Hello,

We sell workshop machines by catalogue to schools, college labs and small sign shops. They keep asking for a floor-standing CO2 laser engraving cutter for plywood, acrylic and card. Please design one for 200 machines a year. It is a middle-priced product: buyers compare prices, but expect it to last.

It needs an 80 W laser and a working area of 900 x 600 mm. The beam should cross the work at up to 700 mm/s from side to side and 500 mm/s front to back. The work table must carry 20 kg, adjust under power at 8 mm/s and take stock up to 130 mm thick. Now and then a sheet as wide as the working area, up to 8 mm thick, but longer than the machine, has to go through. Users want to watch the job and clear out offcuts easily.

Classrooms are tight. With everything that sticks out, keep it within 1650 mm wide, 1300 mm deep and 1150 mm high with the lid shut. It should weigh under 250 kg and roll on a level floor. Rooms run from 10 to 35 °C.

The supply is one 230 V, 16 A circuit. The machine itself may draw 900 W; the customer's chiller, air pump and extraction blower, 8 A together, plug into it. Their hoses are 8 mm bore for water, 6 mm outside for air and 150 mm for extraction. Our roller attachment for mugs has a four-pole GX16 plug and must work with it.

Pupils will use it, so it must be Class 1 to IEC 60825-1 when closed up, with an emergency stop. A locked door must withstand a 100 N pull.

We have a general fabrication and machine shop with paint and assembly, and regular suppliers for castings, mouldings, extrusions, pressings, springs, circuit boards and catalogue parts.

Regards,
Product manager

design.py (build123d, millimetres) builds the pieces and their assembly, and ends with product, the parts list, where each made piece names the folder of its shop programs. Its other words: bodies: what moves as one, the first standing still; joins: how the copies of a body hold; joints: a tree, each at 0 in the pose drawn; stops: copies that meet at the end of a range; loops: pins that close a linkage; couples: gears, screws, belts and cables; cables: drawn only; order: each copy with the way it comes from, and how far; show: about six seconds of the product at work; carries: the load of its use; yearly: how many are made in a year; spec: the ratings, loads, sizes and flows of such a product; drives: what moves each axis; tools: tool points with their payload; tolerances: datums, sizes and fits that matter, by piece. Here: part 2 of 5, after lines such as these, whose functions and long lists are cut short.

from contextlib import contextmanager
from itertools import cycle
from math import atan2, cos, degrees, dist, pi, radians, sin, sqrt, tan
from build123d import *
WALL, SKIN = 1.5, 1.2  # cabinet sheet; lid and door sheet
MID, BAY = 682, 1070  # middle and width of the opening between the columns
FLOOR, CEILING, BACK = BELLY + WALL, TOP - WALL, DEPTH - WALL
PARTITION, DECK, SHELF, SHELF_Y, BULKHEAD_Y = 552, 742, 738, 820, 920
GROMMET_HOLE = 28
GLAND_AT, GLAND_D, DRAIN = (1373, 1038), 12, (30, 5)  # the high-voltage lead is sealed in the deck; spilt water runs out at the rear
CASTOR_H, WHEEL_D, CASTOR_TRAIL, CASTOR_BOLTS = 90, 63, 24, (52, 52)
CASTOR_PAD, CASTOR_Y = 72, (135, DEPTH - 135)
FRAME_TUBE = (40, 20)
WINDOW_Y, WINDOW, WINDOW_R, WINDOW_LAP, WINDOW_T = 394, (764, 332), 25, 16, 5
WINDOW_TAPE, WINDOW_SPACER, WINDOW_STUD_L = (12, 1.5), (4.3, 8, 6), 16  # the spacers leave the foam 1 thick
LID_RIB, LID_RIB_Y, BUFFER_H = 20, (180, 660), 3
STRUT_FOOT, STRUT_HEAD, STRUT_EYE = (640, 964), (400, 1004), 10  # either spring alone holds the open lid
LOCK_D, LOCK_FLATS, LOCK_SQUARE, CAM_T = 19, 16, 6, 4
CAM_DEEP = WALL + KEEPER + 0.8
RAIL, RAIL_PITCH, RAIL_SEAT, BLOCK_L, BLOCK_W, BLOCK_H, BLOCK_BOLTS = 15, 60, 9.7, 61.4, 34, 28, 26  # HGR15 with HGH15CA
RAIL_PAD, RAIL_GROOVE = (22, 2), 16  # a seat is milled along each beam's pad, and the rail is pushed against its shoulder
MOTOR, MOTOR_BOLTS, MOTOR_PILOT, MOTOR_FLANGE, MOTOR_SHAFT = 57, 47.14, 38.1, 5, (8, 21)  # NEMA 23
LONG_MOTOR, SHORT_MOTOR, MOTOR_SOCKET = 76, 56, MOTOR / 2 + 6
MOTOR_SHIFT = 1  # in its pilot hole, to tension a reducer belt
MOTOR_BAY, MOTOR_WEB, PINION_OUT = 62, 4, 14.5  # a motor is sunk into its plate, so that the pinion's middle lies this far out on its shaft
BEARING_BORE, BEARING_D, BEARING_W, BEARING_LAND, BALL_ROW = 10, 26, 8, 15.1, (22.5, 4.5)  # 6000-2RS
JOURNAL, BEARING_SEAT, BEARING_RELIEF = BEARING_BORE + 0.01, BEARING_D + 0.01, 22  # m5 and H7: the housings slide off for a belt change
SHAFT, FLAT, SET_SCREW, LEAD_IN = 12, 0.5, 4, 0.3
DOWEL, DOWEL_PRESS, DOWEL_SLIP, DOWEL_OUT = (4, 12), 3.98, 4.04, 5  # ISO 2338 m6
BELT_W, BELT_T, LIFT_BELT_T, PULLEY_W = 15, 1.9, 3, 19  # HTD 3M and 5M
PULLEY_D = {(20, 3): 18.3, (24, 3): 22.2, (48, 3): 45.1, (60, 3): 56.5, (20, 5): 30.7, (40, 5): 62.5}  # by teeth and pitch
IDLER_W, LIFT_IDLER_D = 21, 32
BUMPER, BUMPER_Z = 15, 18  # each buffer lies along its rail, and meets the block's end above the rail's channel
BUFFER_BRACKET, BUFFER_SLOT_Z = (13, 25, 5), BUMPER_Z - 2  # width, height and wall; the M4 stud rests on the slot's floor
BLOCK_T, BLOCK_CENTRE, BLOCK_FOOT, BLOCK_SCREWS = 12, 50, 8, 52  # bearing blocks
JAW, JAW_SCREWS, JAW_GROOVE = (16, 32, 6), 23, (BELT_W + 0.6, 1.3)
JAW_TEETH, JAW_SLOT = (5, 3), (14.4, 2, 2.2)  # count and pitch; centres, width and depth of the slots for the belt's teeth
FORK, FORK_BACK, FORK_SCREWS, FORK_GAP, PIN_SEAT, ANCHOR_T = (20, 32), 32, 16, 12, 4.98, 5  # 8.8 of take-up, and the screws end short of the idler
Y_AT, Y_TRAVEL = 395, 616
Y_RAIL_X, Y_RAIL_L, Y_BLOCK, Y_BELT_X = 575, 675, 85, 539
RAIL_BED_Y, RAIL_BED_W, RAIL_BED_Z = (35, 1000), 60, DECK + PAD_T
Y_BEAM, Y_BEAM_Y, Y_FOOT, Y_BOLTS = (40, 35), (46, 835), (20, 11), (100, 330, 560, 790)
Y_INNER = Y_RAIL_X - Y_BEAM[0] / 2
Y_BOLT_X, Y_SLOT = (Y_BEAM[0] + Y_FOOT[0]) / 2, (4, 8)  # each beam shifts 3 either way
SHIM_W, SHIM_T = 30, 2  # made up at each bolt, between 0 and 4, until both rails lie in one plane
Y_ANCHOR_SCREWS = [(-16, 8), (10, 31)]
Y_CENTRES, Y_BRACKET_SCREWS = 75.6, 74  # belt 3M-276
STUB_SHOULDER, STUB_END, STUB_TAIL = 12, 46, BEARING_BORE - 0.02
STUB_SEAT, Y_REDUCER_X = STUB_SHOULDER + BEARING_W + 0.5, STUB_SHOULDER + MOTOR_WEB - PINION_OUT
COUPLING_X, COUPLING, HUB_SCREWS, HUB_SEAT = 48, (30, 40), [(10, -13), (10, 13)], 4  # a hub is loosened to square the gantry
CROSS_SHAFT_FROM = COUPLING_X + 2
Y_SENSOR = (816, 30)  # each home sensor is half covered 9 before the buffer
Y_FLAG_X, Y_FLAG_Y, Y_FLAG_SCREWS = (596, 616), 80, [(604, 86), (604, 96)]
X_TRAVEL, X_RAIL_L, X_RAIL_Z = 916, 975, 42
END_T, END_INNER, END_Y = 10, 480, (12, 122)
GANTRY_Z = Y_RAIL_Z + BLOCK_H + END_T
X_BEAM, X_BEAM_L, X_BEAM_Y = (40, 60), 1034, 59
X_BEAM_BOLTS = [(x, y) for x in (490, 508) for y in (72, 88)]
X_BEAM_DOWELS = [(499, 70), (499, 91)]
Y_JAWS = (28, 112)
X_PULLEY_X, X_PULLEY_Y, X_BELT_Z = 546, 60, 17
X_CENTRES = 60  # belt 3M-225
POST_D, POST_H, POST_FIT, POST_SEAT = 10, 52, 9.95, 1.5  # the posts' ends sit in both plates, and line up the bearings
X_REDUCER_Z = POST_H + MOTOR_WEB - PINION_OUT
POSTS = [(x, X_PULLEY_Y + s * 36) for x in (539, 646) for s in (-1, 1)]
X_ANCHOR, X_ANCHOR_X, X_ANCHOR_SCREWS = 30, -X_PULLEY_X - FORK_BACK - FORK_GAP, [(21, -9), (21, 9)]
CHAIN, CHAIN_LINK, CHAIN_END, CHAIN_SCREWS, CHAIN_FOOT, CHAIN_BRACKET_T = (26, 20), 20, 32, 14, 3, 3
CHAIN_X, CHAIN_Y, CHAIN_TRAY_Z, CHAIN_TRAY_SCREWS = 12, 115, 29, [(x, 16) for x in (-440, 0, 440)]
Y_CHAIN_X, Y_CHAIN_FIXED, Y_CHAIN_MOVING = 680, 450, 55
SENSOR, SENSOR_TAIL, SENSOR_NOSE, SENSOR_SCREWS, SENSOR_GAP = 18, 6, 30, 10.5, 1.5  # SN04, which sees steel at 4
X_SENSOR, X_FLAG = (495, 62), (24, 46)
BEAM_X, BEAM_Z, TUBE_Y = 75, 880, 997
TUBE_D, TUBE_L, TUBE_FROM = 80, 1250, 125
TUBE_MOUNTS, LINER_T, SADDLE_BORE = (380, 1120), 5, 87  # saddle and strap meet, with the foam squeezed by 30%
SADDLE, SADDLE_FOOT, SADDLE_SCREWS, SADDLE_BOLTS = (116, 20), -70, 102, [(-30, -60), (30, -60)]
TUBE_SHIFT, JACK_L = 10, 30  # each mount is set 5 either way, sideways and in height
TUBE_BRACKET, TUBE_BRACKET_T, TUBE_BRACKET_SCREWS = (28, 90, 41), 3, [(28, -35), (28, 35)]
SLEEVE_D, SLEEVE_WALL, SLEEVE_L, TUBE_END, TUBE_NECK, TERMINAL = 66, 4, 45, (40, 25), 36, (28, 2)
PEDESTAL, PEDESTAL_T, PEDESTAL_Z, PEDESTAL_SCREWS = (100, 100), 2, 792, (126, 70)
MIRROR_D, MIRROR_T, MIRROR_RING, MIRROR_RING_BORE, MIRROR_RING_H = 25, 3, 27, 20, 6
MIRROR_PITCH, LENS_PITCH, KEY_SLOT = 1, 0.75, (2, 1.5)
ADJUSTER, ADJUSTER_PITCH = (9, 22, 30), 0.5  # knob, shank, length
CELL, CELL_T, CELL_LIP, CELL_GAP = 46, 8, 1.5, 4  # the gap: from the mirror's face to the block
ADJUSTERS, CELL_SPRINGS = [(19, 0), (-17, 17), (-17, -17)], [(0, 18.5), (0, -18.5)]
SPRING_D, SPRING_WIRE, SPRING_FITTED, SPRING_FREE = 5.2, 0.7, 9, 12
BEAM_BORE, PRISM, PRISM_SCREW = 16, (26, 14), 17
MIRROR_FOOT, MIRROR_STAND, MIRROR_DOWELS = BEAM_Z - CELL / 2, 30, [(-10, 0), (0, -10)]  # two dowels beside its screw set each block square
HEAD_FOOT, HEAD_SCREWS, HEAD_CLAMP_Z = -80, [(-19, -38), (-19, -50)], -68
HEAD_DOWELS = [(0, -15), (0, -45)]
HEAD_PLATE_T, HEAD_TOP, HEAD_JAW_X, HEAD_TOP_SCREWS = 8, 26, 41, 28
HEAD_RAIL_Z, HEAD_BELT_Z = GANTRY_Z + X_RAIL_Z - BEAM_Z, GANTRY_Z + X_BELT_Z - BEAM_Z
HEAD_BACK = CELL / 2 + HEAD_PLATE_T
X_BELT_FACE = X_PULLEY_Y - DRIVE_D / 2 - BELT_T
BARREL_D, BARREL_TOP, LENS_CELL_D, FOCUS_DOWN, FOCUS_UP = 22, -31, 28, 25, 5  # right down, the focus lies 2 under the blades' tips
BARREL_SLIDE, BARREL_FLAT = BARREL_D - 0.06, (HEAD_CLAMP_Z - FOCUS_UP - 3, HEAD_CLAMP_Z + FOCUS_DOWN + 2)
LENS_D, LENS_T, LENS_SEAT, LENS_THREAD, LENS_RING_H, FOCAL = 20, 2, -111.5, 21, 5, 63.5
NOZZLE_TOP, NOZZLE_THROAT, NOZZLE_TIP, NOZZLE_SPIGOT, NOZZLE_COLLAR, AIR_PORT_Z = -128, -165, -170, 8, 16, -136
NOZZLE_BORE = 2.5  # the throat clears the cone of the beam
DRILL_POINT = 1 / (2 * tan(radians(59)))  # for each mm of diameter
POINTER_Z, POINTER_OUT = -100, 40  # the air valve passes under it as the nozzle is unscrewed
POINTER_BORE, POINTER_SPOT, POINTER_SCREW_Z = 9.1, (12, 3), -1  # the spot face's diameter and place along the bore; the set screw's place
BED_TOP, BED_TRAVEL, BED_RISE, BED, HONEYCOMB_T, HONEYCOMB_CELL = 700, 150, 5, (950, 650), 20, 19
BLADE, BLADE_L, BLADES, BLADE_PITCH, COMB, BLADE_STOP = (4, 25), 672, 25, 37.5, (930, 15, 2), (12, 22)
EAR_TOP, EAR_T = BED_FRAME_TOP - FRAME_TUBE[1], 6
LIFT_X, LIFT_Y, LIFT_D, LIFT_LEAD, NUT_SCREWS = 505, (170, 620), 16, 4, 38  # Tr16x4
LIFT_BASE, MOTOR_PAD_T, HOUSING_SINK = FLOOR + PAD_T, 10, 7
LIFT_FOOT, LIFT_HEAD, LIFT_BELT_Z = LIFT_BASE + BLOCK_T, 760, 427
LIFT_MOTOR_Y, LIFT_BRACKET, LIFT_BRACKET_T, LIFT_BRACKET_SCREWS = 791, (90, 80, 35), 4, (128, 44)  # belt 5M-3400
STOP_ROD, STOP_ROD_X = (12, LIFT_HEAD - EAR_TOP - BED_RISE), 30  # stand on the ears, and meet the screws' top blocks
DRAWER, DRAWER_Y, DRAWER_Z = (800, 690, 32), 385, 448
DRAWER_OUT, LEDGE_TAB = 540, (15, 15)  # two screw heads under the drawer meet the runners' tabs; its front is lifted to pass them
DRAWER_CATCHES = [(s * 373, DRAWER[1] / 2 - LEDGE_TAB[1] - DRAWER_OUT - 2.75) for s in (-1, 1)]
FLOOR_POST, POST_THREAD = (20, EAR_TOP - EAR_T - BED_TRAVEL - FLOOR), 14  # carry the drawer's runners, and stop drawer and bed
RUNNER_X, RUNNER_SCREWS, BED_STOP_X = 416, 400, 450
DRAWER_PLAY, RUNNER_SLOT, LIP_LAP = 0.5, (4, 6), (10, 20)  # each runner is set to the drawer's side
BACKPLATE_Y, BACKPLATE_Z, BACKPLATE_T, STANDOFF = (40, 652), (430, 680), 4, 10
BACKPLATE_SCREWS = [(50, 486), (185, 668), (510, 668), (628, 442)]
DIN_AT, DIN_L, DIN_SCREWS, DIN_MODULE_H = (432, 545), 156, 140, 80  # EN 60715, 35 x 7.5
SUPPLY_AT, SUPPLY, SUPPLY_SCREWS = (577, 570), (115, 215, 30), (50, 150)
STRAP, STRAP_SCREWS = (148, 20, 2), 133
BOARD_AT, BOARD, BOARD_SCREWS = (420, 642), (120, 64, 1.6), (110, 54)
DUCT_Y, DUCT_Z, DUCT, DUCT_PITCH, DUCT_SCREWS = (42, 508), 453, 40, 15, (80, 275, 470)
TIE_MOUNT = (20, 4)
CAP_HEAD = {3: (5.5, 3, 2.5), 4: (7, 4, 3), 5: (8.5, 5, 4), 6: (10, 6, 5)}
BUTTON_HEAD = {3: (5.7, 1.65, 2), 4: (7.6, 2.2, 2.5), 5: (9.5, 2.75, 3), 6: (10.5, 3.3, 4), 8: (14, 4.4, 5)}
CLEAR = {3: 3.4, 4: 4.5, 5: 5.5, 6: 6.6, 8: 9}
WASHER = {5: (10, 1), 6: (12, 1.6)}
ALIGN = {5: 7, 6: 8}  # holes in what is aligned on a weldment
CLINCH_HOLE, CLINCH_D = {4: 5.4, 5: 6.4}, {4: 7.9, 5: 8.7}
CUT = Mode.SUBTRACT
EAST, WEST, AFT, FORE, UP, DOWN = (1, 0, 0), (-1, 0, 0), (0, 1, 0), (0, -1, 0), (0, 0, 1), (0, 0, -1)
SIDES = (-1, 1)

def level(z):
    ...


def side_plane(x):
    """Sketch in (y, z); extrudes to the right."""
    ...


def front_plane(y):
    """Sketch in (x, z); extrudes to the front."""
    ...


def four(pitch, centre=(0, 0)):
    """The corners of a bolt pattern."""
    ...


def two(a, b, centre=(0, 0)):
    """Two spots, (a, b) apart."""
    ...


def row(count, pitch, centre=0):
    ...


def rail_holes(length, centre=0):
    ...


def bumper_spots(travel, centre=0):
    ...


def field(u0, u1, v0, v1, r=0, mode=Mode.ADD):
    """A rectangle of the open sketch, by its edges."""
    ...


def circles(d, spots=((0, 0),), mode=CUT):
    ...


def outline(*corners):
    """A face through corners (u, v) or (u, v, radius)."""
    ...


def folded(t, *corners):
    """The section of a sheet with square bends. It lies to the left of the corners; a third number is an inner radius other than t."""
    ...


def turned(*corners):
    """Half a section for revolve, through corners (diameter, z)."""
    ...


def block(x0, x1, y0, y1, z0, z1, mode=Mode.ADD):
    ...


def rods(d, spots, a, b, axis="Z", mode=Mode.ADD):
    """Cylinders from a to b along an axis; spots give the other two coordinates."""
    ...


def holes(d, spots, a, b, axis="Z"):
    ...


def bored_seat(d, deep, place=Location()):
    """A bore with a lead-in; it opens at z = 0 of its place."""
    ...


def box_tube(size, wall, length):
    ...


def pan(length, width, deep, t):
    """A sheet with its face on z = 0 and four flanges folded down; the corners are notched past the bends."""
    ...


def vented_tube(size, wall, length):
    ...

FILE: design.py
def make_bearing_block():
    """Drawn about its bore; the seat opens at z = 0."""
    half, foot = BLOCK_SCREWS / 2 + 7, BLOCK_FOOT - BLOCK_CENTRE
    with BuildPart() as pillow:
        with BuildSketch():
            add(outline((-half, -BLOCK_CENTRE), (half, -BLOCK_CENTRE), (half, foot), (16, foot, 4.5), (16, 0), (-16, 0), (-16, foot, 4.5), (-half, foot)))
            Circle(16)
            circles(BEARING_RELIEF)
        extrude(amount=-BLOCK_T)
        bored_seat(BEARING_SEAT, BEARING_W)
        holes(ALIGN[5], two(BLOCK_SCREWS, 0, (0, -BLOCK_T / 2)), -BLOCK_CENTRE, foot, "Y")
    return pillow.part


def hat(width, length, high, foot, t):
    """A bridge of sheet that stands on two outward feet."""
    half = width / 2
    with BuildPart() as bridge:
        with BuildSketch(front_plane(0)):
            add(folded(t, (half + foot, t), (half, t), (half, high), (-half, high), (-half, t), (-half - foot, t)))
        extrude(amount=length / 2, both=True)
    return bridge.part


def make_lift_motor_bracket():
    high = LIFT_BRACKET[2]
    with BuildPart() as bracket:
        add(hat(*LIFT_BRACKET, 30, LIFT_BRACKET_T))
        holes(MOTOR_PILOT + 0.3, [(0, 0)], high - LIFT_BRACKET_T, high)
        holes(4, four(MOTOR_BOLTS), high - LIFT_BRACKET_T, high)
        with BuildSketch(), Locations(*four(LIFT_BRACKET_SCREWS)):
            SlotCenterToCenter(10, CLEAR[6], rotation=90)  # to tension the belt
        extrude(amount=LIFT_BRACKET_T, mode=CUT)
    return bracket.part


def spacer(d, bore, high):
    with BuildPart() as tube:
        revolve(turned((bore, 0), (d, 0), (d, high - 0.5), (d - 1, high), (bore, high)))
    return tube.part


def make_idler_spacer():
    return spacer(16, CLEAR[8], LIFT_BELT_Z - IDLER_W / 2 - FLOOR - MOTOR_PAD_T)


def make_bed_long_tube():
    return box_tube(FRAME_TUBE, WALL, BED[0])


def make_bed_short_tube():
    return vented_tube(FRAME_TUBE, WALL, BED[1] - 2 * FRAME_TUBE[0])


def make_bed_ear():
    with BuildPart() as ear:
        with BuildSketch():
            field(BED[0] / 2 - FRAME_TUBE[0] - LIFT_X, PARTITION - LIFT_X - 3, -40, 40, 4)
            circles(BEARING_D + 2)  # passes over the screw's top bearing
            SlotCenterToCenter(NUT_SCREWS, ALIGN[5], rotation=90, mode=CUT)
        extrude(amount=-EAR_T)
    return ear.part


def make_bed_stop():
    with BuildPart() as rod:
        with BuildSketch():
            Circle(STOP_ROD[0] / 2)
        extrude(amount=STOP_ROD[1])
    return rod.part


def make_blade_comb():
    length, high, t = COMB
    with BuildPart() as comb:
        with BuildSketch():
            field(-length / 2, length / 2, -high, high)
            with Locations((0, high)), GridLocations(BLADE_PITCH, 0, BLADES, 1):
                Rectangle(BLADE[0] + 0.4, 2 * high + 2, mode=CUT)
        extrude(amount=t)
    return comb.part


def make_blade_stop():
    """An angle outside a comb; the blades' ends meet it."""
    (length, top, t), (out, high) = COMB, BLADE_STOP
    with BuildPart() as angle:
        with BuildSketch(side_plane(0)):
            add(folded(WALL, (top, t + out), (top - high, t + out), (top - high, t)))
        extrude(amount=length / 2, both=True)
    return angle.part


def make_blade():
    half, high = BLADE[0] / 2, BLADE[1]
    with BuildPart() as blade:
        with BuildSketch():
            add(outline((-half, 0), (half, 0), (half, high - 7), (0.6, high), (-0.6, high), (-half, high - 7)))
        extrude(amount=BLADE_L)
    return blade.part


def make_scrap_drawer():
    with BuildPart() as drawer:
        add(pan(*DRAWER, SKIN))
        with BuildSketch(front_plane(DRAWER[1] / 2)), Locations((0, -16)):
            SlotOverall(110, 15)  # finger hold
        extrude(amount=SKIN, mode=CUT)
        holes(CLEAR[3], DRAWER_CATCHES, -SKIN, 0)
    return drawer.part


def make_drawer_runner():
    web, drop = DRAWER[0] / 2 + DRAWER_PLAY - RUNNER_X, DRAWER_Z - FLOOR - FLOOR_POST[1]
    with BuildPart() as runner:
        with BuildSketch(front_plane(0)):
            add(folded(WALL, (10, WALL), (web, WALL), (web, drop), (web - 20, drop)))
        extrude(amount=DRAWER[1] / 2, both=True)
        for s in SIDES:
            block(web - 20, web - 20 - LEDGE_TAB[0], s * DRAWER[1] / 2, s * (DRAWER[1] / 2 - LEDGE_TAB[1]), drop - WALL, drop)
        with BuildSketch(), Locations(*two(0, RUNNER_SCREWS)):
            SlotCenterToCenter(*RUNNER_SLOT)
        extrude(amount=WALL, mode=CUT)
    return runner.part


def make_drawer_lip():
    """Lies on a runner, and reaches over the drawer's side; it still holds the rear corner down at the stop."""
    half = DRAWER_OUT - DRAWER[1] / 2 + LIP_LAP[1]
    with BuildPart() as lip:
        with BuildSketch():
            field(DRAWER[0] / 2 - LIP_LAP[0] - RUNNER_X, 10, -half, half, 4)
            circles(RUNNER_SLOT[1], two(0, RUNNER_SCREWS))
        extrude(amount=WALL)
    return lip.part


# ======== Y axis


def y_extrusion(s):
    """The rail's middle is x = 0; the foot flange points outward, to the side s."""
    half, high, (front, rear) = Y_BEAM[0] / 2, Y_BEAM[1], Y_BEAM_Y
    with BuildPart() as beam:
        with BuildSketch(front_plane(rear)):
            field(-half, half, SHIM_T, high)
            field(-RAIL_PAD[0] / 2, RAIL_PAD[0] / 2, high, high + RAIL_PAD[1])
            field(s * half, s * (half + Y_FOOT[0]), SHIM_T, Y_FOOT[1])
            field(s * (8 - half), s * (half - 4), SHIM_T + 4, high - 8, 2, CUT)
        extrude(amount=rear - front)
    return beam.part


def y_beam(s):
    half, high, (front, rear), centre = Y_BEAM[0] / 2, Y_BEAM[1], Y_BEAM_Y, Y_AT + Y_BLOCK
    with BuildPart() as beam:
        add(y_extrusion(s))
        block(s * RAIL / 2, s * (RAIL / 2 - RAIL_GROOVE), front, rear, high, high + RAIL_PAD[1], CUT)
        holes(4, [(0, y) for y in rail_holes(Y_RAIL_L, centre) + bumper_spots(Y_TRAVEL, centre)], high - 8, high)
        with BuildSketch(), Locations(*[(s * Y_BOLT_X, y) for y in Y_BOLTS]):
            SlotCenterToCenter(*Y_SLOT)
        extrude(amount=Y_FOOT[1], mode=CUT)
        holes(4, [(s * x, z) for x, z in Y_ANCHOR_SCREWS], front, front + 12, "Y")
        for y in LIFT_Y:
            holes(5, two(BLOCK_SCREWS, 0, (y, LIFT_HEAD + BLOCK_T / 2 - RAIL_BED_Z)), -s * half, s * (8 - half), "X")
    return beam.part


def make_left_y_beam():
    """The master; the right beam is set parallel to it by running the gantry."""
    return y_beam(-1)


def make_right_y_beam():
    half = Y_BEAM[0] / 2
    with BuildPart() as beam:
        add(y_beam(1))
        holes(3, two(SENSOR_SCREWS, 0, Y_SENSOR), half - 9, half, "X")
    return beam.part


def make_levelling_shim():
    """Slides in under a beam from the work chamber, round the slackened bolt."""
    inner, outer = -Y_BEAM[0] / 2, Y_BEAM[0] / 2 + Y_FOOT[0]
    with BuildPart() as shim:
        with BuildSketch():
            field(inner, outer, -SHIM_W / 2, SHIM_W / 2, 2)
            with Locations((outer, 0)):
                SlotCenterToCenter(Y_FOOT[0], ALIGN[6], mode=CUT)
        extrude(amount=SHIM_T)
    return shim.part


def make_y_anchor():
    belt, high = Y_BELT_X - Y_RAIL_X, BLOCK_CENTRE
    with BuildPart() as anchor:
        with BuildSketch():
            add(outline((-24, 1, 3), (-8, 1, 3), (18, 24, 3), (18, 38, 3), (-18, high + 9, 3), (belt - 16, high + 9, 3), (belt - 16, high - 9, 3)))
            circles(CLEAR[4], Y_ANCHOR_SCREWS + two(FORK_SCREWS, 0, (belt, high)))
        extrude(amount=ANCHOR_T)
    return anchor.part


def make_idler_fork():
    """The idler's axle lies along y."""
    half, inner, root = FORK[1] / 2, IDLER_W / 2 + 0.1, 8 - FORK_BACK
    with BuildPart() as fork:
        with BuildSketch():
            add(outline((-FORK_BACK, -half), (8, -half), (8, -inner), (root, -inner, 4.5), (root, inner, 4.5), (8, inner), (8, half), (-FORK_BACK, half)))
        extrude(amount=FORK[0] / 2, both=True)
        holes(PIN_SEAT, [(0, 0)], -half, half, "Y")
        holes(4, two(FORK_SCREWS, 0), -FORK_BACK, root + 3, "X")
    return fork.part


def make_y_motor_bracket():
    half, foot, top = Y_BRACKET_SCREWS / 2 + 7, BLOCK_FOOT - BLOCK_CENTRE, Y_CENTRES + 30
    with BuildPart() as bracket:
        with BuildSketch():
            flank = [(half, -BLOCK_CENTRE), (half, foot), (22, foot, 6), (22, 30, 10), (30, Y_CENTRES - 30, 10), (30, top, 5)]
            add(outline(*flank, *[(-x, *rest) for x, *rest in flank[::-1]]))
            circles(BEARING_RELIEF)
            circles(MOTOR_PILOT + MOTOR_SHIFT, [(0, Y_CENTRES)])
            circles(CLEAR[4], four(MOTOR_BOLTS, (0, Y_CENTRES)))
        extrude(amount=-BLOCK_T)
        block(-half, half, *row(2, MOTOR_BAY, Y_CENTRES), -BLOCK_T, -MOTOR_WEB, CUT)
        bored_seat(BEARING_SEAT, BEARING_W)
        holes(ALIGN[5], two(Y_BRACKET_SCREWS, 0, (0, -BLOCK_T / 2)), -BLOCK_CENTRE, foot, "Y")
    return bracket.part


def shaft_flat(d, z):
    """The seat of a set screw."""
    block(d / 2 - FLAT, d, -d, d, z - 5, z + 5, CUT)


def make_stub_shaft():
    end = [(SHAFT, STUB_SHOULDER), (JOURNAL, STUB_SHOULDER), (JOURNAL, STUB_SEAT), (STUB_TAIL, STUB_SEAT + 1), (STUB_TAIL, STUB_END - 0.5), (STUB_TAIL - 1, STUB_END), (0, STUB_END)]
    with BuildPart() as shaft:
        revolve(turned(*end, *[(d, -z) for d, z in end[::-1]]))
        shaft_flat(SHAFT, -Y_REDUCER_X)
    return shaft.part


def make_cross_shaft():
    """z is measured from the middle of the machine."""
    start, end = CROSS_SHAFT_FROM, Y_INNER + BEARING_W
    with BuildPart() as shaft:
        revolve(turned((0, start), (SHAFT - 1, start), (SHAFT, start + 0.5), (SHAFT, Y_INNER), (JOURNAL, Y_INNER), (JOURNAL, end - 0.5), (JOURNAL - 1, end), (0, end)))
        shaft_flat(SHAFT, Y_BELT_X)
    return shaft.part


def make_belt_jaw():
    with BuildPart() as jaw:
        with BuildSketch():
            RectangleRounded(*JAW[:2], 2)
            circles(4, two(0, JAW_SCREWS))
        extrude(amount=-JAW[2])
        with BuildSketch():
            Rectangle(JAW[0], JAW_GROOVE[0])
        extrude(amount=-JAW_GROOVE[1], mode=CUT)
        with BuildSketch(), Locations(*[(x, 0) for x in row(*JAW_TEETH)]):
            SlotCenterToCenter(*JAW_SLOT[:2], rotation=90)
        extrude(amount=-JAW_SLOT[2], mode=CUT)
    return jaw.part


# ======== Gantry


def x_extrusion():
    front, rear, high = X_BEAM_Y, X_BEAM_Y + X_BEAM[0], X_BEAM[1]
    with BuildPart() as beam:
        with BuildSketch(side_plane(0)):
            field(front, rear, 0, high, 1)
            field(front - RAIL_PAD[1], front, *row(2, RAIL_PAD[0], X_RAIL_Z))
            field(front + 7, rear - 4, 6, high - 4, 2, CUT)  # the belt returns in here
        extrude(amount=X_BEAM_L / 2, both=True)
    return beam.part


def make_x_beam():
    front, rear, high, shoulder = X_BEAM_Y, X_BEAM_Y + X_BEAM[0], X_BEAM[1], X_RAIL_Z - RAIL / 2
    with BuildPart() as beam:
        add(x_extrusion())
        block(-X_BEAM_L / 2, X_BEAM_L / 2, front - RAIL_PAD[1], front, shoulder, shoulder + RAIL_GROOVE, CUT)
        holes(4, [(x, X_RAIL_Z) for x in rail_holes(X_RAIL_L) + bumper_spots(X_TRAVEL)], front, front + 7, "Y")
        holes(4, [(s * x, y) for s in SIDES for x, y in X_BEAM_BOLTS], 0, 6)
        holes(DOWEL_SLIP, [(s * x, y) for s in SIDES for x, y in X_BEAM_DOWELS], 0, 6)
        holes(3, CHAIN_TRAY_SCREWS, rear - 4, rear, "Y")
        holes(3, two(SENSOR_SCREWS, 0, X_SENSOR), high - 9, high)
    return beam.part


def end_plate(s, *corners):
    with BuildPart() as plate:
        with BuildSketch():
            add(outline(*corners))
            circles(CLEAR[4], [(s * x, y) for x, y in X_BEAM_BOLTS] + four(BLOCK_BOLTS, (s * Y_RAIL_X, Y_BLOCK)))
            circles(CLEAR[4], [spot for y in Y_JAWS for spot in two(JAW_SCREWS, 0, (s * Y_BELT_X, y))])
            circles(DOWEL_PRESS, [(s * x, y) for x, y in X_BEAM_DOWELS])
        extrude(amount=-END_T)
        holes(8, four(BLOCK_BOLTS, (s * Y_RAIL_X, Y_BLOCK)), -4.5, 0)
    return plate.part


def make_left_end_plate():
    (front, rear), riser = END_Y, (BEAM_X + PRISM_SCREW - MID, PRISM_SCREW)
    with BuildPart() as plate:
        add(end_plate(-1, (-END_INNER, 55, 5), (-520, front, 5), (-560, front, 10), (-575, 0, 5), (-622, 0, 5), (-622, rear, 5), (-520, rear, 5), (-END_INNER, 103, 5)))
        holes(CLEAR[6], [riser], -END_T, 0)
        holes(DOWEL_PRESS, [(riser[0] + x, riser[1] + y) for x, y in MIRROR_DOWELS], -END_T, 0)
        holes(4, [(X_ANCHOR_X - x, X_PULLEY_Y + y) for x, y in X_ANCHOR_SCREWS], -END_T, 0)
    return plate.part


def make_right_end_plate():
    (front, rear), outer, shaft = END_Y, Y_CHAIN_X + 15, [(X_PULLEY_X, X_PULLEY_Y)]
    with BuildPart() as plate:
        add(end_plate(1, (END_INNER, 55, 5), (520, front, 5), (outer, front, 15), (outer, rear, 15), (520, rear, 5), (END_INNER, 103, 5)))
        holes(BEARING_RELIEF, shaft, -END_T, 0)
        bored_seat(BEARING_SEAT, BEARING_W, Pos(*shaft))
        holes(5, POSTS, -END_T, 0)
        holes(POST_D, POSTS, -POST_SEAT, 0)
        holes(3, two(CHAIN_SCREWS, 0, (Y_CHAIN_X, Y_CHAIN_MOVING)) + Y_FLAG_SCREWS, -END_T, 0)
    return plate.part


def make_y_flag():
    """Steel for the home sensor, under the right end plate."""
    with BuildPart() as flag:
        with BuildSketch():
            field(*Y_FLAG_X, Y_FLAG_Y, END_Y[1], 1)
            circles(CLEAR[3], Y_FLAG_SCREWS)
        extrude(amount=-WALL)
    return flag.part


def make_x_anchor():
    with BuildPart() as anchor:
        with BuildSketch(front_plane(0)):
            field(0, X_ANCHOR, 0, ANCHOR_T)
            field(0, ANCHOR_T, 0, X_ANCHOR)
        extrude(amount=X_ANCHOR / 2, both=True)
        holes(CLEAR[4], X_ANCHOR_SCREWS, 0, ANCHOR_T)
        holes(CLEAR[4], two(0, FORK_SCREWS, (0, X_BELT_Z)), 0, ANCHOR_T, "X")
    return anchor.part


def make_buffer_bracket():
    """Drawn about its heel; the foot lies under the buffer, whose stud drops into the slot."""
    wide, high, wall = BUFFER_BRACKET
    with BuildPart() as bracket:
        with BuildSketch(front_plane(0)):
            field(0, wall + BUMPER, 0, wall)
            field(0, wall, 0, high)
        extrude(amount=wide / 2, both=True)
        holes(CLEAR[4], [(wall + BUMPER / 2, 0)], 0, wall)
        block(0, wall, -CLEAR[4] / 2, CLEAR[4] / 2, BUFFER_SLOT_Z, high, CUT)
    return bracket.part


def make_x_motor_plate():
    """Drawn about the jackshaft, seen from below."""
    posts = [(x - X_PULLEY_X, y - X_PULLEY_Y) for x, y in POSTS]
    with BuildPart() as plate:
        with BuildSketch():
            field(-26, posts[-1][0] + 9, -45, 45, 8)
            circles(BEARING_RELIEF)
            circles(MOTOR_PILOT + MOTOR_SHIFT, [(X_CENTRES, 0)])
            circles(CLEAR[4], four(MOTOR_BOLTS, (X_CENTRES, 0)))
            circles(CLEAR[5], posts)
            circles(8, two(JAW_SCREWS, 0, (Y_BELT_X - X_PULLEY_X, X_PULLEY_Y - Y_JAWS[0])))  # the way to a belt jaw's screws
        extrude(amount=-END_T)
        bored_seat(BEARING_SEAT, BEARING_W)
        holes(POST_D, posts, -POST_SEAT, 0)
        block(*row(2, MOTOR_BAY, X_CENTRES), -45, 45, -END_T, -MOTOR_WEB, CUT)
    return plate.part


def make_motor_post():
    half = POST_H / 2 + POST_SEAT
    end = [(POST_D, half - 3), (POST_FIT, half - 2.5), (POST_FIT, half - LEAD_IN), (POST_FIT - 2 * LEAD_IN, half), (CLEAR[5], half)]
    with BuildPart() as post:
        revolve(turned(*end, *[(d, -z) for d, z in end[::-1]]))
    return post.part


def make_jackshaft():
    end = [(SHAFT, 0), (JOURNAL, 0), (JOURNAL, 0.5 - BEARING_W), (JOURNAL - 1, -BEARING_W), (0, -BEARING_W)]
    with BuildPart() as shaft:
        revolve(turned(*end, *[(d, POST_H - z) for d, z in end[::-1]]))
        shaft_flat(SHAFT, X_BELT_Z)
        shaft_flat(SHAFT, X_REDUCER_Z)
    return shaft.part


def make_chain_tray():
    rear = X_BEAM_Y + X_BEAM[0]
    with BuildPart() as tray:
        with BuildSketch(side_plane(0)):
            add(folded(SKIN, (CHAIN_Y + 15, CHAIN_TRAY_Z), (rear, CHAIN_TRAY_Z), (rear, 8)))
        extrude(amount=X_RAIL_L / 2, both=True)
        holes(CLEAR[3], CHAIN_TRAY_SCREWS, rear, rear + SKIN, "Y")
        holes(CLEAR[3], two(0, CHAIN_SCREWS, (CHAIN_X, CHAIN_Y)), CHAIN_TRAY_Z - SKIN, CHAIN_TRAY_Z)
    return tray.part


# ======== Optics and head


def make_mirror_riser():
    high = MIRROR_FOOT - GANTRY_Z
    with BuildPart() as riser:
        add(spacer(MIRROR_STAND, 6, high))
        holes(DOWEL_SLIP, MIRROR_DOWELS, 0, high)
    return riser.part


def prism(foot):
    """The beam comes in along +x and leaves downward; the mirror's middle is the origin."""
    near, far = PRISM
    low = -CELL_GAP * sqrt(2) - far
    with BuildPart() as body:
        with BuildSketch(front_plane(0)):
            add(outline((-near, foot), (far, foot), (far, low), (low, far), (-near, far)))
        extrude(amount=CELL / 2, both=True)
        holes(BEAM_BORE, [(0, 0)], -near, far, "X")
        holes(BEAM_BORE + 1, [(0, 0)], foot, far)
        with BuildSketch(Plane(SLANT).offset(-CELL_GAP)):
            circles(3, CELL_SPRINGS, Mode.ADD)
        extrude(amount=-8, mode=CUT)
    return body.part


def make_mirror_block():
    with BuildPart() as body:
        add(prism(-PRISM[0]))
        holes(CLEAR[6], [(-PRISM_SCREW, -PRISM_SCREW)], -CELL / 2, CELL / 2, "Y")
        holes(DOWEL_PRESS, [(-PRISM_SCREW - x, -PRISM_SCREW - y) for x, y in MIRROR_DOWELS], -CELL / 2, DOWEL[1] - DOWEL_OUT + 1 - CELL / 2, "Y")
    return body.part


def make_head_body():
    with BuildPart() as body:
        add(prism(HEAD_FOOT))
        bored_seat(BARREL_D, BARREL_TOP + FOCUS_UP + 2 - HEAD_FOOT, at(0, 0, HEAD_FOOT, DOWN))
        holes(DOWEL_SLIP, HEAD_DOWELS, CELL / 2 - DOWEL_OUT - 1, CELL / 2, "Y")
        holes(CLEAR[4], HEAD_SCREWS, -CELL / 2, CELL / 2, "Y")
        holes(8, HEAD_SCREWS, -CELL / 2, 3.5 - CELL / 2, "Y")
        holes(4, [(0, HEAD_CLAMP_Z)], -CELL / 2, 0, "Y")
    return body.part


def make_mirror_plate():
    with BuildPart() as plate:
        with BuildSketch(level(-CELL_LIP)):
            RectangleRounded(CELL, CELL, 4)
            circles(MIRROR_D - 3)
            circles(4, ADJUSTERS)
            circles(3.6, CELL_SPRINGS)
        extrude(amount=CELL_T)
        holes(MIRROR_RING - MIRROR_PITCH, [(0, 0)], 0, CELL_T)
        holes(MIRROR_RING, [(0, 0)], 1.6, CELL_T)  # M27 x 1
    return plate.part


def threaded_ring(d, bore, high):
    wide, deep = KEY_SLOT
    with BuildPart() as ring:
        revolve(turned((bore, 0), (d - 1, 0), (d, 0.5), (d, high), (bore, high)))
        block(-d, d, -wide / 2, wide / 2, high - deep, high, CUT)
    return ring.part


def make_mirror_ring():
    return threaded_ring(MIRROR_RING, MIRROR_RING_BORE, MIRROR_RING_H)


def make_adjuster():
    """A knurled brass screw, M4 x 0.5, drawn from its tip."""
    knob, shank, length = ADJUSTER
    with BuildPart() as screw:
        revolve(turned((0, 0), (2.6, 0), (4, 0.7), (4, shank), (knob - 1, shank), (knob, shank + 0.5), (knob, length), (0, length)))
    return screw.part


def make_mirror_spring():
    with BuildPart() as spring:
        with BuildSketch():
            Circle(SPRING_D / 2)
            circles(SPRING_D - 2 * SPRING_WIRE)
        extrude(amount=SPRING_FITTED)
    return spring.part


def make_head_plate():
    wing, low, high = HEAD_JAW_X + JAW[0] / 2, HEAD_BELT_Z - JAW[1] / 2, HEAD_BELT_Z + JAW[1] / 2
    bolts = four(BLOCK_BOLTS, (0, HEAD_RAIL_Z))
    with BuildPart() as plate:
        with BuildSketch(front_plane(HEAD_BACK)):
            flank = [(wing, low, 2), (wing, high, 2), (22, high + 14, 8), (22, HEAD_TOP)]
            add(outline(*flank, *[(-x, *rest) for x, *rest in flank[::-1]]))
            circles(CLEAR[4], bolts + four((2 * HEAD_JAW_X, JAW_SCREWS), (0, HEAD_BELT_Z)))
            circles(4, HEAD_SCREWS)
            circles(DOWEL_PRESS, HEAD_DOWELS)
        extrude(amount=HEAD_PLATE_T)
        holes(8, bolts, CELL / 2, CELL / 2 + 4.5, "Y")
        holes(3, two(HEAD_TOP_SCREWS, 0, (0, HEAD_BACK - HEAD_PLATE_T / 2)), HEAD_TOP - 8, HEAD_TOP)
    return plate.part

def make_belt_block():
    with BuildPart() as pad:
        with BuildSketch():
            RectangleRounded(*JAW[:2], 2)
            circles(CLEAR[4], two(0, JAW_SCREWS))
        extrude(amount=X_BELT_FACE - HEAD_BACK)
    return pad.part


def make_chain_bracket():
    """Its arm is bent down, as the flag for the home sensor."""
    face, foot = X_SENSOR[1] - SENSOR_NOSE - SENSOR_GAP, GANTRY_Z + X_BEAM[1] - BEAM_Z - HEAD_TOP
    with BuildPart() as bracket:
        with BuildSketch():
            field(-20, 20, CELL / 2 - 1, CHAIN_Y + CHAIN[0] / 2, 3)
            field(0, X_FLAG[1], face + 6, face + 26)
            circles(CLEAR[3], two(HEAD_TOP_SCREWS, 0, (0, HEAD_BACK - HEAD_PLATE_T / 2)) + two(0, CHAIN_SCREWS, (CHAIN_X, CHAIN_Y)))
        extrude(amount=CHAIN_BRACKET_T)
        with BuildSketch(side_plane(X_FLAG[0])):
            add(folded(CHAIN_BRACKET_T, (face, foot), (face, 0), (face + 26, 0)))
        extrude(amount=X_FLAG[1] - X_FLAG[0])
    return bracket.part


def make_lens_barrel():
    shoulder = HEAD_FOOT - FOCUS_UP
    with BuildPart() as barrel:
        revolve(turned((BEAM_BORE, BARREL_TOP), (BARREL_SLIDE - 1, BARREL_TOP), (BARREL_SLIDE, BARREL_TOP - 0.5), (BARREL_SLIDE, shoulder), (LENS_CELL_D, shoulder),
                       (LENS_CELL_D, NOZZLE_TOP), (LENS_THREAD, NOZZLE_TOP), (LENS_THREAD, LENS_SEAT - 1.2), (LENS_D + 0.25, LENS_SEAT - 1.2),
                       (LENS_D + 0.25, LENS_SEAT), (BEAM_BORE, LENS_SEAT)))
        block(-8, 8, -BARREL_D, 1 - BARREL_D / 2, *BARREL_FLAT, CUT)  # the thumb screw bears here, in line with the seated nozzle's air port: barrel and nozzle stay a pair
    return barrel.part


def make_lens_ring():
    return threaded_ring(LENS_THREAD, BEAM_BORE, LENS_RING_H)


def make_nozzle():
    spigot, cone = NOZZLE_TOP + NOZZLE_SPIGOT, NOZZLE_TOP - NOZZLE_COLLAR
    with BuildPart() as nozzle:
        revolve(turned((14, spigot), (LENS_THREAD - 1, spigot), (LENS_THREAD, spigot - 0.5), (LENS_THREAD, NOZZLE_TOP + 2), (LENS_THREAD - 1.2, NOZZLE_TOP + 2),
                       (LENS_THREAD - 1.2, NOZZLE_TOP), (LENS_CELL_D, NOZZLE_TOP), (LENS_CELL_D, cone), (5, NOZZLE_TIP), (NOZZLE_BORE, NOZZLE_TIP),
                       (NOZZLE_BORE, NOZZLE_THROAT), (6, NOZZLE_THROAT + (6 - NOZZLE_BORE) * DRILL_POINT), (6, cone - 8 * DRILL_POINT), (14, cone)))
        block(-8, 8, -LENS_CELL_D, 1 - LENS_CELL_D / 2, AIR_PORT_Z - 6, AIR_PORT_Z + 6, CUT)
        holes(5, [(0, AIR_PORT_Z)], -LENS_CELL_D / 2, 0, "Y")
    return nozzle.part


def make_pointer_holder():
    half = LENS_CELL_D / 2 + 5
    with BuildPart() as holder:
        with BuildSketch():
            flank = [(half, -half, 14), (half, 8, 14), (8, POINTER_OUT + 11, 5)]
            add(outline(*flank, *[(-x, *rest) for x, *rest in flank[::-1]]))
        extrude(amount=5, both=True)
        with Locations(POINTER):
            Cylinder(POINTER_BORE / 2, 40, mode=CUT)
        with BuildSketch(Plane(POINTER).offset(POINTER_SPOT[1])):  # the drill starts on this face
            Circle(POINTER_SPOT[0] / 2)
        extrude(amount=10, mode=CUT)
        holes(LENS_CELL_D + 0.1, [(0, 0)], -5, 5)
        holes(4, [(0, 0), POINTER_SCREW], 0, LENS_CELL_D, "X")
    return holder.part


def make_tube_pedestal():
    high = PEDESTAL_Z - SHELF
    with BuildPart() as pedestal:
        add(hat(*PEDESTAL, high, 22, PEDESTAL_T))
        holes(CLINCH_HOLE[5], [(0, 0), *TUBE_BRACKET_SCREWS], high - PEDESTAL_T, high)
        with BuildSketch(), Locations(*four(PEDESTAL_SCREWS)):
            SlotCenterToCenter(TUBE_SHIFT, CLEAR[5], rotation=90)  # to aim the tube
        extrude(amount=PEDESTAL_T, mode=CUT)
    return pedestal.part


def make_tube_bracket():
    """The saddle rides up its slots on a jack screw, and is then bolted to it."""
    (foot, wide, high), face = TUBE_BRACKET, SADDLE[1] / 2
    with BuildPart() as bracket:
        with BuildSketch(front_plane(0)):
            add(folded(TUBE_BRACKET_T, (face, high), (face, 0), (face + foot, 0)))
        extrude(amount=wide / 2, both=True)
        holes(CLEAR[5], TUBE_BRACKET_SCREWS, 0, TUBE_BRACKET_T)
        with BuildSketch(side_plane(face)), Locations(*[(y, BEAM_Z + z - PEDESTAL_Z) for y, z in SADDLE_BOLTS]):
            SlotCenterToCenter(TUBE_SHIFT, CLEAR[5], rotation=90)
        extrude(amount=TUBE_BRACKET_T, mode=CUT)
    return bracket.part


def make_tube_saddle():
    half, face = SADDLE[0] / 2, SADDLE[1] / 2
    with BuildPart() as saddle:
        with BuildSketch():
            add(outline((-half, 0), (-half, -25, 5), (-40, SADDLE_FOOT), (40, SADDLE_FOOT), (half, -25, 5), (half, 0)))
            circles(SADDLE_BORE)
            circles(5, SADDLE_BOLTS)
        extrude(amount=face, both=True)
        holes(5, two(SADDLE_SCREWS, 0), -16, 0, "Y")
    return saddle.part


def make_tube_strap():
    half = SADDLE[0] / 2
    with BuildPart() as strap:
        with BuildSketch():
            flank = [(half, 0), (half, 32), (42, 32, 6), (24, 52, 10)]
            add(outline(*flank, *[(-x, *rest) for x, *rest in flank[::-1]]))
            circles(SADDLE_BORE)
        extrude(amount=SADDLE[1] / 2, both=True)
        holes(CLEAR[5], two(SADDLE_SCREWS, 0), 0, 32, "Y")
    return strap.part


# ======== Electrical bay


def make_backplate():
    with BuildPart() as plate:
        with BuildSketch():
            field(*BACKPLATE_Y, *BACKPLATE_Z, 4)
            circles(CLEAR[4], BACKPLATE_SCREWS)
            circles(9, four(SUPPLY_SCREWS, SUPPLY_AT))  # room for screw heads
            circles(4, EAR_SCREWS + two(DIN_SCREWS, 0, DIN_AT) + [(y, DUCT_Z) for y in DUCT_SCREWS])
            circles(4.2, four(BOARD_SCREWS, BOARD_AT))
        extrude(amount=-BACKPLATE_T)
    return plate.part


def make_supply_strap():
    with BuildPart() as strap:
        with BuildSketch():
            RectangleRounded(*STRAP[:2], 3)
            circles(CLEAR[4], two(SUPPLY_SCREWS[0], 0) + two(STRAP_SCREWS, 0))
        extrude(amount=STRAP[2])
    return strap.part


def make_interlock_board():
    with BuildPart() as board:
        with BuildSketch():
            Rectangle(*BOARD[:2])
            circles(3.2, four(BOARD_SCREWS))
        extrude(amount=BOARD[2])
    return board.part


# ======== Bought: fasteners


def make_cap_screw(d, length):
    head, high, key = CAP_HEAD[d]
    with BuildPart() as screw:
        revolve(turned((0, -length), (0.8 * d, -length), (d, 0.1 * d - length), (d, 0), (head, 0), (head, high), (0, high)))
        with BuildSketch(level(high)):
            RegularPolygon(key / 2, 6, major_radius=False)
        extrude(amount=-0.55 * high, mode=CUT)
    return screw.part


def make_sems_screw(d, length):
    """A cap screw with a captive washer, drawn from the washer's face."""
    wide, t = WASHER[d]
    with BuildPart() as screw:
        with Locations((0, 0, t)):
            add(make_cap_screw(d, length))
        rods(wide, [(0, 0)], 0, t)
    return screw.part


def make_button_screw(d, length):
    head, high, key = BUTTON_HEAD[d]
    with BuildPart() as screw:
        revolve(turned((0, -length), (0.8 * d, -length), (d, 0.1 * d - length), (d, 0), (head, 0), (head, 0.25 * high), (0.45 * head, high), (0, high)))
        with BuildSketch(level(high)):
            RegularPolygon(key / 2, 6, major_radius=False)
        extrude(amount=-0.6 * high, mode=CUT)
    return screw.part


def make_set_screw():
    with BuildPart() as screw:
        revolve(turned((0, -SET_SCREW), (3.1, -SET_SCREW), (4, 0.5 - SET_SCREW), (4, 0), (0, 0)))
        with BuildSketch():
            RegularPolygon(1, 6, major_radius=False)
        extrude(amount=-1.5, mode=CUT)
    return screw.part


def make_shoulder_screw(d, shoulder, length):
    head, high, thread = {5: (11, 2.7, 7), 6: (13, 3.1, 9)}[d]
    with BuildPart() as screw:
        revolve(turned((0, -thread), (d, -thread), (d, 0), (shoulder - 0.02, 0), (shoulder - 0.02, length), (head, length), (head, length + high), (0, length + high)))
        block(-head, head, -0.7, 0.7, length + high / 2, length + high, CUT)
    return screw.part


def make_nut(d, flats, high):
    with BuildPart() as nut:
        with BuildSketch():
            RegularPolygon(flats / 2, 6, major_radius=False)
            circles(d)
        extrude(amount=high)
    return nut.part


def make_stop_nut(d, flats, hexagon, high):
    with BuildPart() as nut:
        add(make_nut(d, flats, hexagon))
        revolve(turned((d, hexagon), (0.95 * flats, hexagon), (0.8 * flats, high), (d, high)))
    return nut.part


def make_keps_nut():
    with BuildPart() as nut:
        add(make_nut(4, 7, 4))
        add(make_ring(4, 8.5, 0.8))
    return nut.part


def make_round(*corners):
    """A standard part that is a plain body of revolution."""
    with BuildPart() as part:
        revolve(turned(*corners))
    return part.part


def make_ring(bore, d, high):
    return make_round((bore, 0), (d, 0), (d, high), (bore, high))


def make_pin(d, length):
    return make_round((0, 0), (0.8 * d, 0), (d, 0.1 * d), (d, length - 0.1 * d), (0.8 * d, length), (0, length))


def make_jack_screw():
    return make_round((0, -JACK_L), (4, -JACK_L), (5, 0.5 - JACK_L), (5, 0), (20, 0), (20, 4), (0, 4))


def make_clinch_nut(d):
    return make_round((d, -0.9), (CLINCH_HOLE[d], -0.9), (CLINCH_HOLE[d], 0), (CLINCH_D[d], 0), (CLINCH_D[d], 2), (d, 2))


def make_lid_buffer():
    return make_round((0, 0), (10, 0), (8.4, -BUFFER_H), (0, -BUFFER_H))


def make_bumper():
    return make_round((0, -10), (4, -10), (4, 0), (BUMPER, 0), (BUMPER, BUMPER), (0, BUMPER))


def make_grommet():
    lip, bore = GROMMET_HOLE + 1.4, GROMMET_HOLE - 4
    return make_round((bore, 2), (lip + 3, 2), (lip + 3, 0), (GROMMET_HOLE, 0), (GROMMET_HOLE, -WALL), (lip, -WALL), (GROMMET_HOLE - 1, -5), (bore, -5))


def make_gland():
    with BuildPart() as gland:
        revolve(turned((6, -8), (GLAND_D, -8), (GLAND_D, 5.5), (16.7, 5.5), (16.7, 16), (GLAND_D, 22), (6, 22)))
        add(make_nut(6, 15, 3.5))
    return gland.part


def make_tie_mount():
    wide, high = TIE_MOUNT
    with BuildPart() as mount:
        with BuildSketch():
            RectangleRounded(wide, wide, 2)
        extrude(amount=1.5)
        block(-4, 4, -4, 4, 1.5, high)
        block(-2, 2, -4, 4, 1.5, high - 1, CUT)
        block(-4, 4, -2, 2, 1.5, high - 1, CUT)
    return mount.part


# ======== Bought: cabinet fittings


def make_castor_fork():
    axle = WHEEL_D / 2 - CASTOR_H
    with BuildPart() as fork:
        with BuildSketch():
            RectangleRounded(CASTOR_PAD - 4, CASTOR_PAD - 4, 6)
            circles(CLEAR[6], four(CASTOR_BOLTS))
        extrude(amount=-3)
        rods(46, [(0, 0)], -16, -3)
        with BuildSketch(front_plane(0)):
            add(outline((-20, -16), (CASTOR_TRAIL - 10, axle - 10, 6), (CASTOR_TRAIL + 12, axle - 10, 6), (CASTOR_TRAIL + 16, -16)))
        extrude(amount=17, both=True)
        block(-30, 60, -14.5, 14.5, -CASTOR_H, -19, CUT)
        rods(8, [(CASTOR_TRAIL, axle)], -17, 17, "Y")
        for s in SIDES:
            rods(13, [(CASTOR_TRAIL, axle)], s * 17, s * 19, "Y")
        with BuildSketch(front_plane(0)):  # brake pedal
            add(outline((36, -16), (36, -19), (62, -24), (88, -19), (88, -14), (62, -19)))
        extrude(amount=13, both=True)
    return fork.part


def make_castor_wheel():
    return make_round((8.1, -14), (22, -14), (22, -9), (46, -9), (46, -12.5), (WHEEL_D, -12.5, 4), (WHEEL_D, 12.5, 4), (46, 12.5), (46, 9), (22, 9), (22, 14), (8.1, 14))


def make_lock_body():
    with BuildPart() as body:
        revolve(turned((12, -20), (LOCK_D, -20), (LOCK_D, 0), (24, 0), (21, 3.5), (14, 3.5), (14, 1), (12, 1)))
        for s in SIDES:
            block(s * LOCK_FLATS / 2, s * LOCK_D, -LOCK_D, LOCK_D, -20, 0, CUT)
    return body.part


def make_lock_plug():
    with BuildPart() as plug:
        revolve(turned((0, 3.5), (13.9, 3.5), (13.9, 1.05), (11.9, 1.05), (11.9, -20.05), (14, -20.05), (14, -CAM_DEEP), (0, -CAM_DEEP)))
        with BuildSketch(level(-CAM_DEEP)):
            Rectangle(LOCK_SQUARE, LOCK_SQUARE)
        extrude(amount=0.2 - CAM_T)
        holes(4, [(0, 0)], -CAM_DEEP - CAM_T, -13)
        block(-0.8, 0.8, -4, 4, -6, 3.5, CUT)  # keyway
    return plug.part


def spring_eye(neck):
    with BuildPart() as eye:
        with BuildSketch():
            Circle(9)
            field(0, neck, -5, 5)
            circles(STRUT_EYE + 0.1)
        extrude(amount=STRUT_EYE / 2, both=True)
    return eye.part


def make_gas_spring_tube(shut, long, stroke, piston):
    """Drawn from the rod's eye, along x."""
    gland = piston - (long - shut)
    with BuildPart() as tube:
        rods(18, [(0, 0)], gland - 10, shut - 12, "X")
        holes(15.5, [(0, 0)], gland, gland + stroke + 5, "X")
        holes(8.06, [(0, 0)], gland - 10, gland, "X")
        with Locations((shut, 0)):
            add(spring_eye(-12))
    return tube.part


def make_gas_spring_rod(piston):
    with BuildPart() as rod:
        add(spring_eye(16))
        rods(8, [(0, 0)], 16, piston, "X")
        rods(15.44, [(0, 0)], piston, piston + 5, "X")
    return rod.part


def make_window_tape():
    wide, t = WINDOW_TAPE
    with BuildPart() as tape:
        with BuildSketch():
            Rectangle(WINDOW[0] + 2 + 2 * wide, WINDOW[1] + 2 + 2 * wide)
            Rectangle(WINDOW[0] + 2, WINDOW[1] + 2, mode=CUT)
        extrude(amount=-t)
    return tape.part


def make_rotary_frame():
    with BuildPart() as frame:
        block(0, 130, 0, 420, 0, 6)
        for x in (0, 84):
            block(x, x + 6, 60, 420, 6, 24)
        for y in (60, 412):
            block(0, 90, y, y + 8, 6, 56)
        block(16, 74, 412, 420, 14, 34, CUT)
        block(0, 60, 20, 60, 6, 50)  # belt case
        block(64, 121, 4, 60, 6, 63)  # motor
        with BuildSketch(front_plane(68)), Locations((34, 66)):  # end stop
            SlotOverall(44, 20, rotation=90)
            SlotOverall(28, 7, rotation=90, mode=CUT)
        extrude(amount=5)
    return frame.part


def make_rotary_roller():
    return make_round((0, 0), (10, 0), (10, 3), (30, 3), (30, 341), (10, 341), (10, 344), (0, 344))


def make_rotary_plug():
    return make_round((0, 0), (10, 0), (10, 8), (15, 12), (15, 26), (18, 26), (18, 34), (12, 34), (12, 38), (0, 38))


# ======== Bought: drives


def make_rail(length):
    spots = [(x, 0) for x in rail_holes(length)]
    with BuildPart() as rail:
        with BuildSketch(side_plane(0)):
            add(rail_section(0))
        extrude(amount=length / 2, both=True)
        holes(CLEAR[4], spots, 0, RAIL)
        holes(7.5, spots, RAIL_SEAT, RAIL)
    return rail.part


def rail_section(play):
    half = RAIL / 2 + play
    flank = [(half, 0), (half, 5), (half - 2, 7), (half - 2, 9), (half, 11), (half, RAIL + play)]
    return outline(*flank, *[(-y, z) for y, z in flank[::-1]])


def make_rail_block():
    with BuildPart() as carriage:
        block(-20, 20, -BLOCK_W / 2, BLOCK_W / 2, 4.3, BLOCK_H)
        block(-BLOCK_L / 2, BLOCK_L / 2, 0.5 - BLOCK_W / 2, BLOCK_W / 2 - 0.5, 4.3, BLOCK_H - 4)  # return caps and wipers
        with BuildSketch(side_plane(0)):
            add(rail_section(0.03))
        extrude(amount=BLOCK_L, both=True, mode=CUT)
        holes(4, four(BLOCK_BOLTS), BLOCK_H - 6, BLOCK_H)
    return carriage.part


def make_bearing_ring(d, play):
    flank = [(d, BEARING_W / 2), (BEARING_LAND + 2 * play, BEARING_W / 2), (BEARING_LAND + 2 * play, BALL_ROW[1] / 2 + play), (BALL_ROW[0] + 2 * play, BALL_ROW[1] / 2 + play)]
    return make_round(*[(a, BEARING_W / 2 + s * z) for s in SIDES for a, z in flank[::s]])


def make_stator(length):
    with BuildPart() as motor:
        with BuildSketch():
            RectangleRounded(MOTOR, MOTOR, 4)
            circles(5, four(MOTOR_BOLTS))
        extrude(amount=-length)
        with BuildSketch(level(-MOTOR_FLANGE)), Locations(*four(MOTOR)):
            RectangleRounded(20, 20, 4)
        extrude(amount=-length, mode=CUT)
        rods(MOTOR_PILOT, [(0, 0)], 0, 1.6)
        block(MOTOR / 2, MOTOR_SOCKET, -8, 8, 2 - length, 14 - length)  # keyed socket
        holes(32.4, [(0, 0)], 8 - length, -8)
        holes(MOTOR_SHAFT[0] + 0.06, [(0, 0)], 2 - length, 1.6)
    return motor.part


def make_rotor(length):
    d, out = MOTOR_SHAFT
    with BuildPart() as rotor:
        revolve(turned((0, 3 - length), (d, 3 - length), (d, 8.1 - length), (32, 8.1 - length), (32, -8.1), (d, -8.1), (d, out - 0.5), (d - 1, out), (0, out)))
        block(d / 2 - FLAT, d, -d, d, 6, out, CUT)
    return rotor.part


def make_pulley(teeth, pitch, bore):
    """Motor pinions have no flanges; the set screw lies on +x."""
    d = PULLEY_D[teeth, pitch]
    with BuildPart() as pulley:
        with BuildSketch():
            Circle(d / 2)
            with PolarLocations(d / 2, teeth, 180 / teeth):
                Rectangle(0.8 * pitch, 0.55 * pitch, mode=CUT)  # tooth form
        extrude(amount=PULLEY_W / 2 - 1.5, both=True)
        if bore == SHAFT:
            for s in SIDES:
                rods(d + 5, [(0, 0)], s * (PULLEY_W / 2 - 1.5), s * PULLEY_W / 2)
        holes(bore + 0.02, [(0, 0)], -PULLEY_W, PULLEY_W)
        holes(4, [(0, 0)], 0, d, "X")
    return pulley.part


def make_idler_wheel(d, bore):
    half = PULLEY_W / 2
    flank = [(bore + 4.1, half), (d + 5, half), (d + 5, half - 1.5), (d, half - 1.5)]
    return make_round(*flank, *[(a, -z) for a, z in flank[::-1]])


def make_idler_sleeve(bore):
    half = PULLEY_W / 2 + 0.05
    flank = [(bore + 0.02, IDLER_W / 2), (bore + 6, IDLER_W / 2), (bore + 6, half), (bore + 4, half)]
    return make_round(*flank, *[(a, -z) for a, z in flank[::-1]])


def make_belt(d0, d1, centres):
    """Round two pulleys: the first at the origin, the second on +x."""
    lean = (d0 - d1) / (2 * centres)
    with BuildPart() as belt:
        with BuildSketch():
            for t, mode in ((BELT_T, Mode.ADD), (0, CUT)):
                a, b = [(x + (d / 2 + t) * lean, (d / 2 + t) * sqrt(1 - lean**2)) for x, d in ((0, d0), (centres, d1))]
                with BuildLine():
                    Line(a, b)
                    ThreePointArc(b, (centres + d1 / 2 + t, 0), (b[0], -b[1]))
                    Line((b[0], -b[1]), (a[0], -a[1]))
                    ThreePointArc((a[0], -a[1]), (-d0 / 2 - t, 0), a)
                make_face(mode=mode)
        extrude(amount=BELT_W / 2, both=True)
    return belt.part


def make_lift_belt():
    """Round the four screws, and between the idlers out to the motor; x is measured from the middle of the bed."""
    with BuildPart() as belt:
        with BuildSketch():
            for t, mode in ((LIFT_BELT_T, Mode.ADD), (0, CUT)):
                big, small, idler = PULLEY_D[40, 5] / 2 + t, PULLEY_D[20, 5] / 2 + t, LIFT_IDLER_D / 2 + LIFT_BELT_T - t
                half = [(LIFT_X + big, LIFT_Y[0] - big, big), (LIFT_X + big, LIFT_Y[1] + big, big), (small, LIFT_Y[1] + big, idler), (small, LIFT_MOTOR_Y)]
                add(outline(*half, *[(-x, *rest) for x, *rest in half[::-1]]), mode=mode)
                circles(2 * small, [(0, LIFT_MOTOR_Y)], mode)
        extrude(amount=BELT_W / 2, both=True)
    return belt.part


def make_coupling():
    """Each hub is slit along +x, and drawn shut by a screw."""
    d, half = COUPLING[0], COUPLING[1] / 2
    with BuildPart() as coupling:
        revolve(turned((BEARING_BORE, -half), (d, -half), (d, -3), (d - 3, -3), (d - 3, 3), (d, 3), (d, half), (SHAFT + 0.02, half), (SHAFT + 0.02, 0), (BEARING_BORE, 0)))
        for s in SIDES:
            block(0, d, -0.75, 0.75, s * 6, s * half, CUT)
            block(0, d, -d, d, s * 6, s * 7, CUT)
        holes(4, HUB_SCREWS, -d, 0, "Y")
        holes(CLEAR[4], HUB_SCREWS, 0, d, "Y")
        holes(7.5, HUB_SCREWS, HUB_SEAT, d, "Y")
    return coupling.part


def make_lift_screw():
    span, root = LIFT_HEAD - LIFT_FOOT, LIFT_D - LIFT_LEAD
    crests = [corner for z in range(24, int(span) - 10, LIFT_LEAD) for corner in ((root, z), (LIFT_D, z + 0.5), (LIFT_D, z + 2), (root, z + 2.5))]
    with BuildPart() as screw:
        revolve(turned((0, -BEARING_W), (JOURNAL, -BEARING_W), (JOURNAL, 0), (SHAFT, 0), *crests, (SHAFT, span), (JOURNAL, span), (JOURNAL, span + BEARING_W), (0, span + BEARING_W)))
        shaft_flat(SHAFT, LIFT_BELT_Z - LIFT_FOOT)
    return screw.part


def make_lift_nut():
    with BuildPart() as nut:
        revolve(turned((LIFT_D + 0.1, 0), (48, 0), (48, -10), (28, -10), (28, -35), (LIFT_D + 0.1, -35)))
        holes(5, two(0, NUT_SCREWS), -10, 0)
    return nut.part


def make_honeycomb():
    step = HONEYCOMB_CELL * sqrt(3) / 2
    corners = [Vector(0, (HONEYCOMB_CELL - 0.6) / sqrt(3)).rotate(Axis.Z, 60 * k) for k in range(6)]
    cells = [Vector(x, y) for k, y in enumerate(row(36, step)) for x in row(47 - k % 2, HONEYCOMB_CELL)]
    with BuildPart() as panel:
        extrude(Face(Wire.make_rect(*BED), [Wire.make_polygon([cell + corner for corner in corners]) for cell in cells]), HONEYCOMB_T, UP, clean=False)
    return panel.part


def make_workpiece():
    with BuildPart() as sheet:
        with BuildSketch():
            Rectangle(600, 400)
        extrude(amount=3)
    return sheet.part


def make_chain_end():
    """The end bracket of a drag chain with the link that never bends; it runs along +x."""
    half, high = CHAIN[0] / 2, CHAIN[1]
    with BuildPart() as end:
        with BuildSketch(front_plane(0)):
            for k in range(2):
                field((k - 0.6) * CHAIN_LINK, (k + 0.6) * CHAIN_LINK, 0, high, 6)
            circles(5, [(CHAIN_LINK / 2, high / 2)])
        extrude(amount=half, both=True)
        block(-CHAIN_LINK, 3 * CHAIN_LINK, 2.5 - half, half - 2.5, 0, high, CUT)
        block(-6, 6, -half, half, 0, CHAIN_FOOT)
        for z in (0, high - 1.5):
            block(CHAIN_LINK - 4, CHAIN_LINK + 4, -half, half, z, z + 1.5)
        holes(CLEAR[3], two(0, CHAIN_SCREWS), 0, CHAIN_FOOT)
    return end.part


# ======== Bought: laser, water and air


def make_laser_tube():
    """Gas reservoir, water jacket and discharge bore; z runs from the output end."""
    start, end = TUBE_END[1], TUBE_L - TUBE_END[1]
    with BuildPart() as tube:
        revolve(turned((10, start), (TUBE_NECK, start), (TUBE_NECK, 70), (TUBE_D, 95), (TUBE_D, end - 70), (TUBE_NECK, end - 45), (TUBE_NECK, end), (10, end)))
        revolve(turned((32, 75), (TUBE_D - 4, 98), (TUBE_D - 4, end - 73), (32, end - 50)), mode=CUT)
        rods(9, [(0, 55), (0, end - 30)], 16, 40, "X")  # water nipples, pointing up
        revolve(turned((14, 45), (28, 45), (28, end - 20), (14, end - 20)), mode=CUT)
        holes(6, [(0, 55), (0, end - 30)], 10, 40, "X")
    return tube.part


def finned():
    """The outside of a tube end."""
    d, length = TUBE_END
    return [(d, 0), *[corner for z in (4, 10, 16) for corner in ((d, z), (d - 6, z), (d - 6, z + 3), (d, z + 3))], (d, length)]


def make_tube_end():
    """The finned holder of a resonator mirror, with its electrode's terminal."""
    length, (tip, z) = TUBE_END[1], TERMINAL
    with BuildPart() as cap:
        revolve(turned((12, 0), *finned(), (LENS_D + 0.2, length), (LENS_D + 0.2, length - LENS_T), (12, length - LENS_T)))
        rods(3, [(0, z)], 18, tip, "X")
    return cap.part
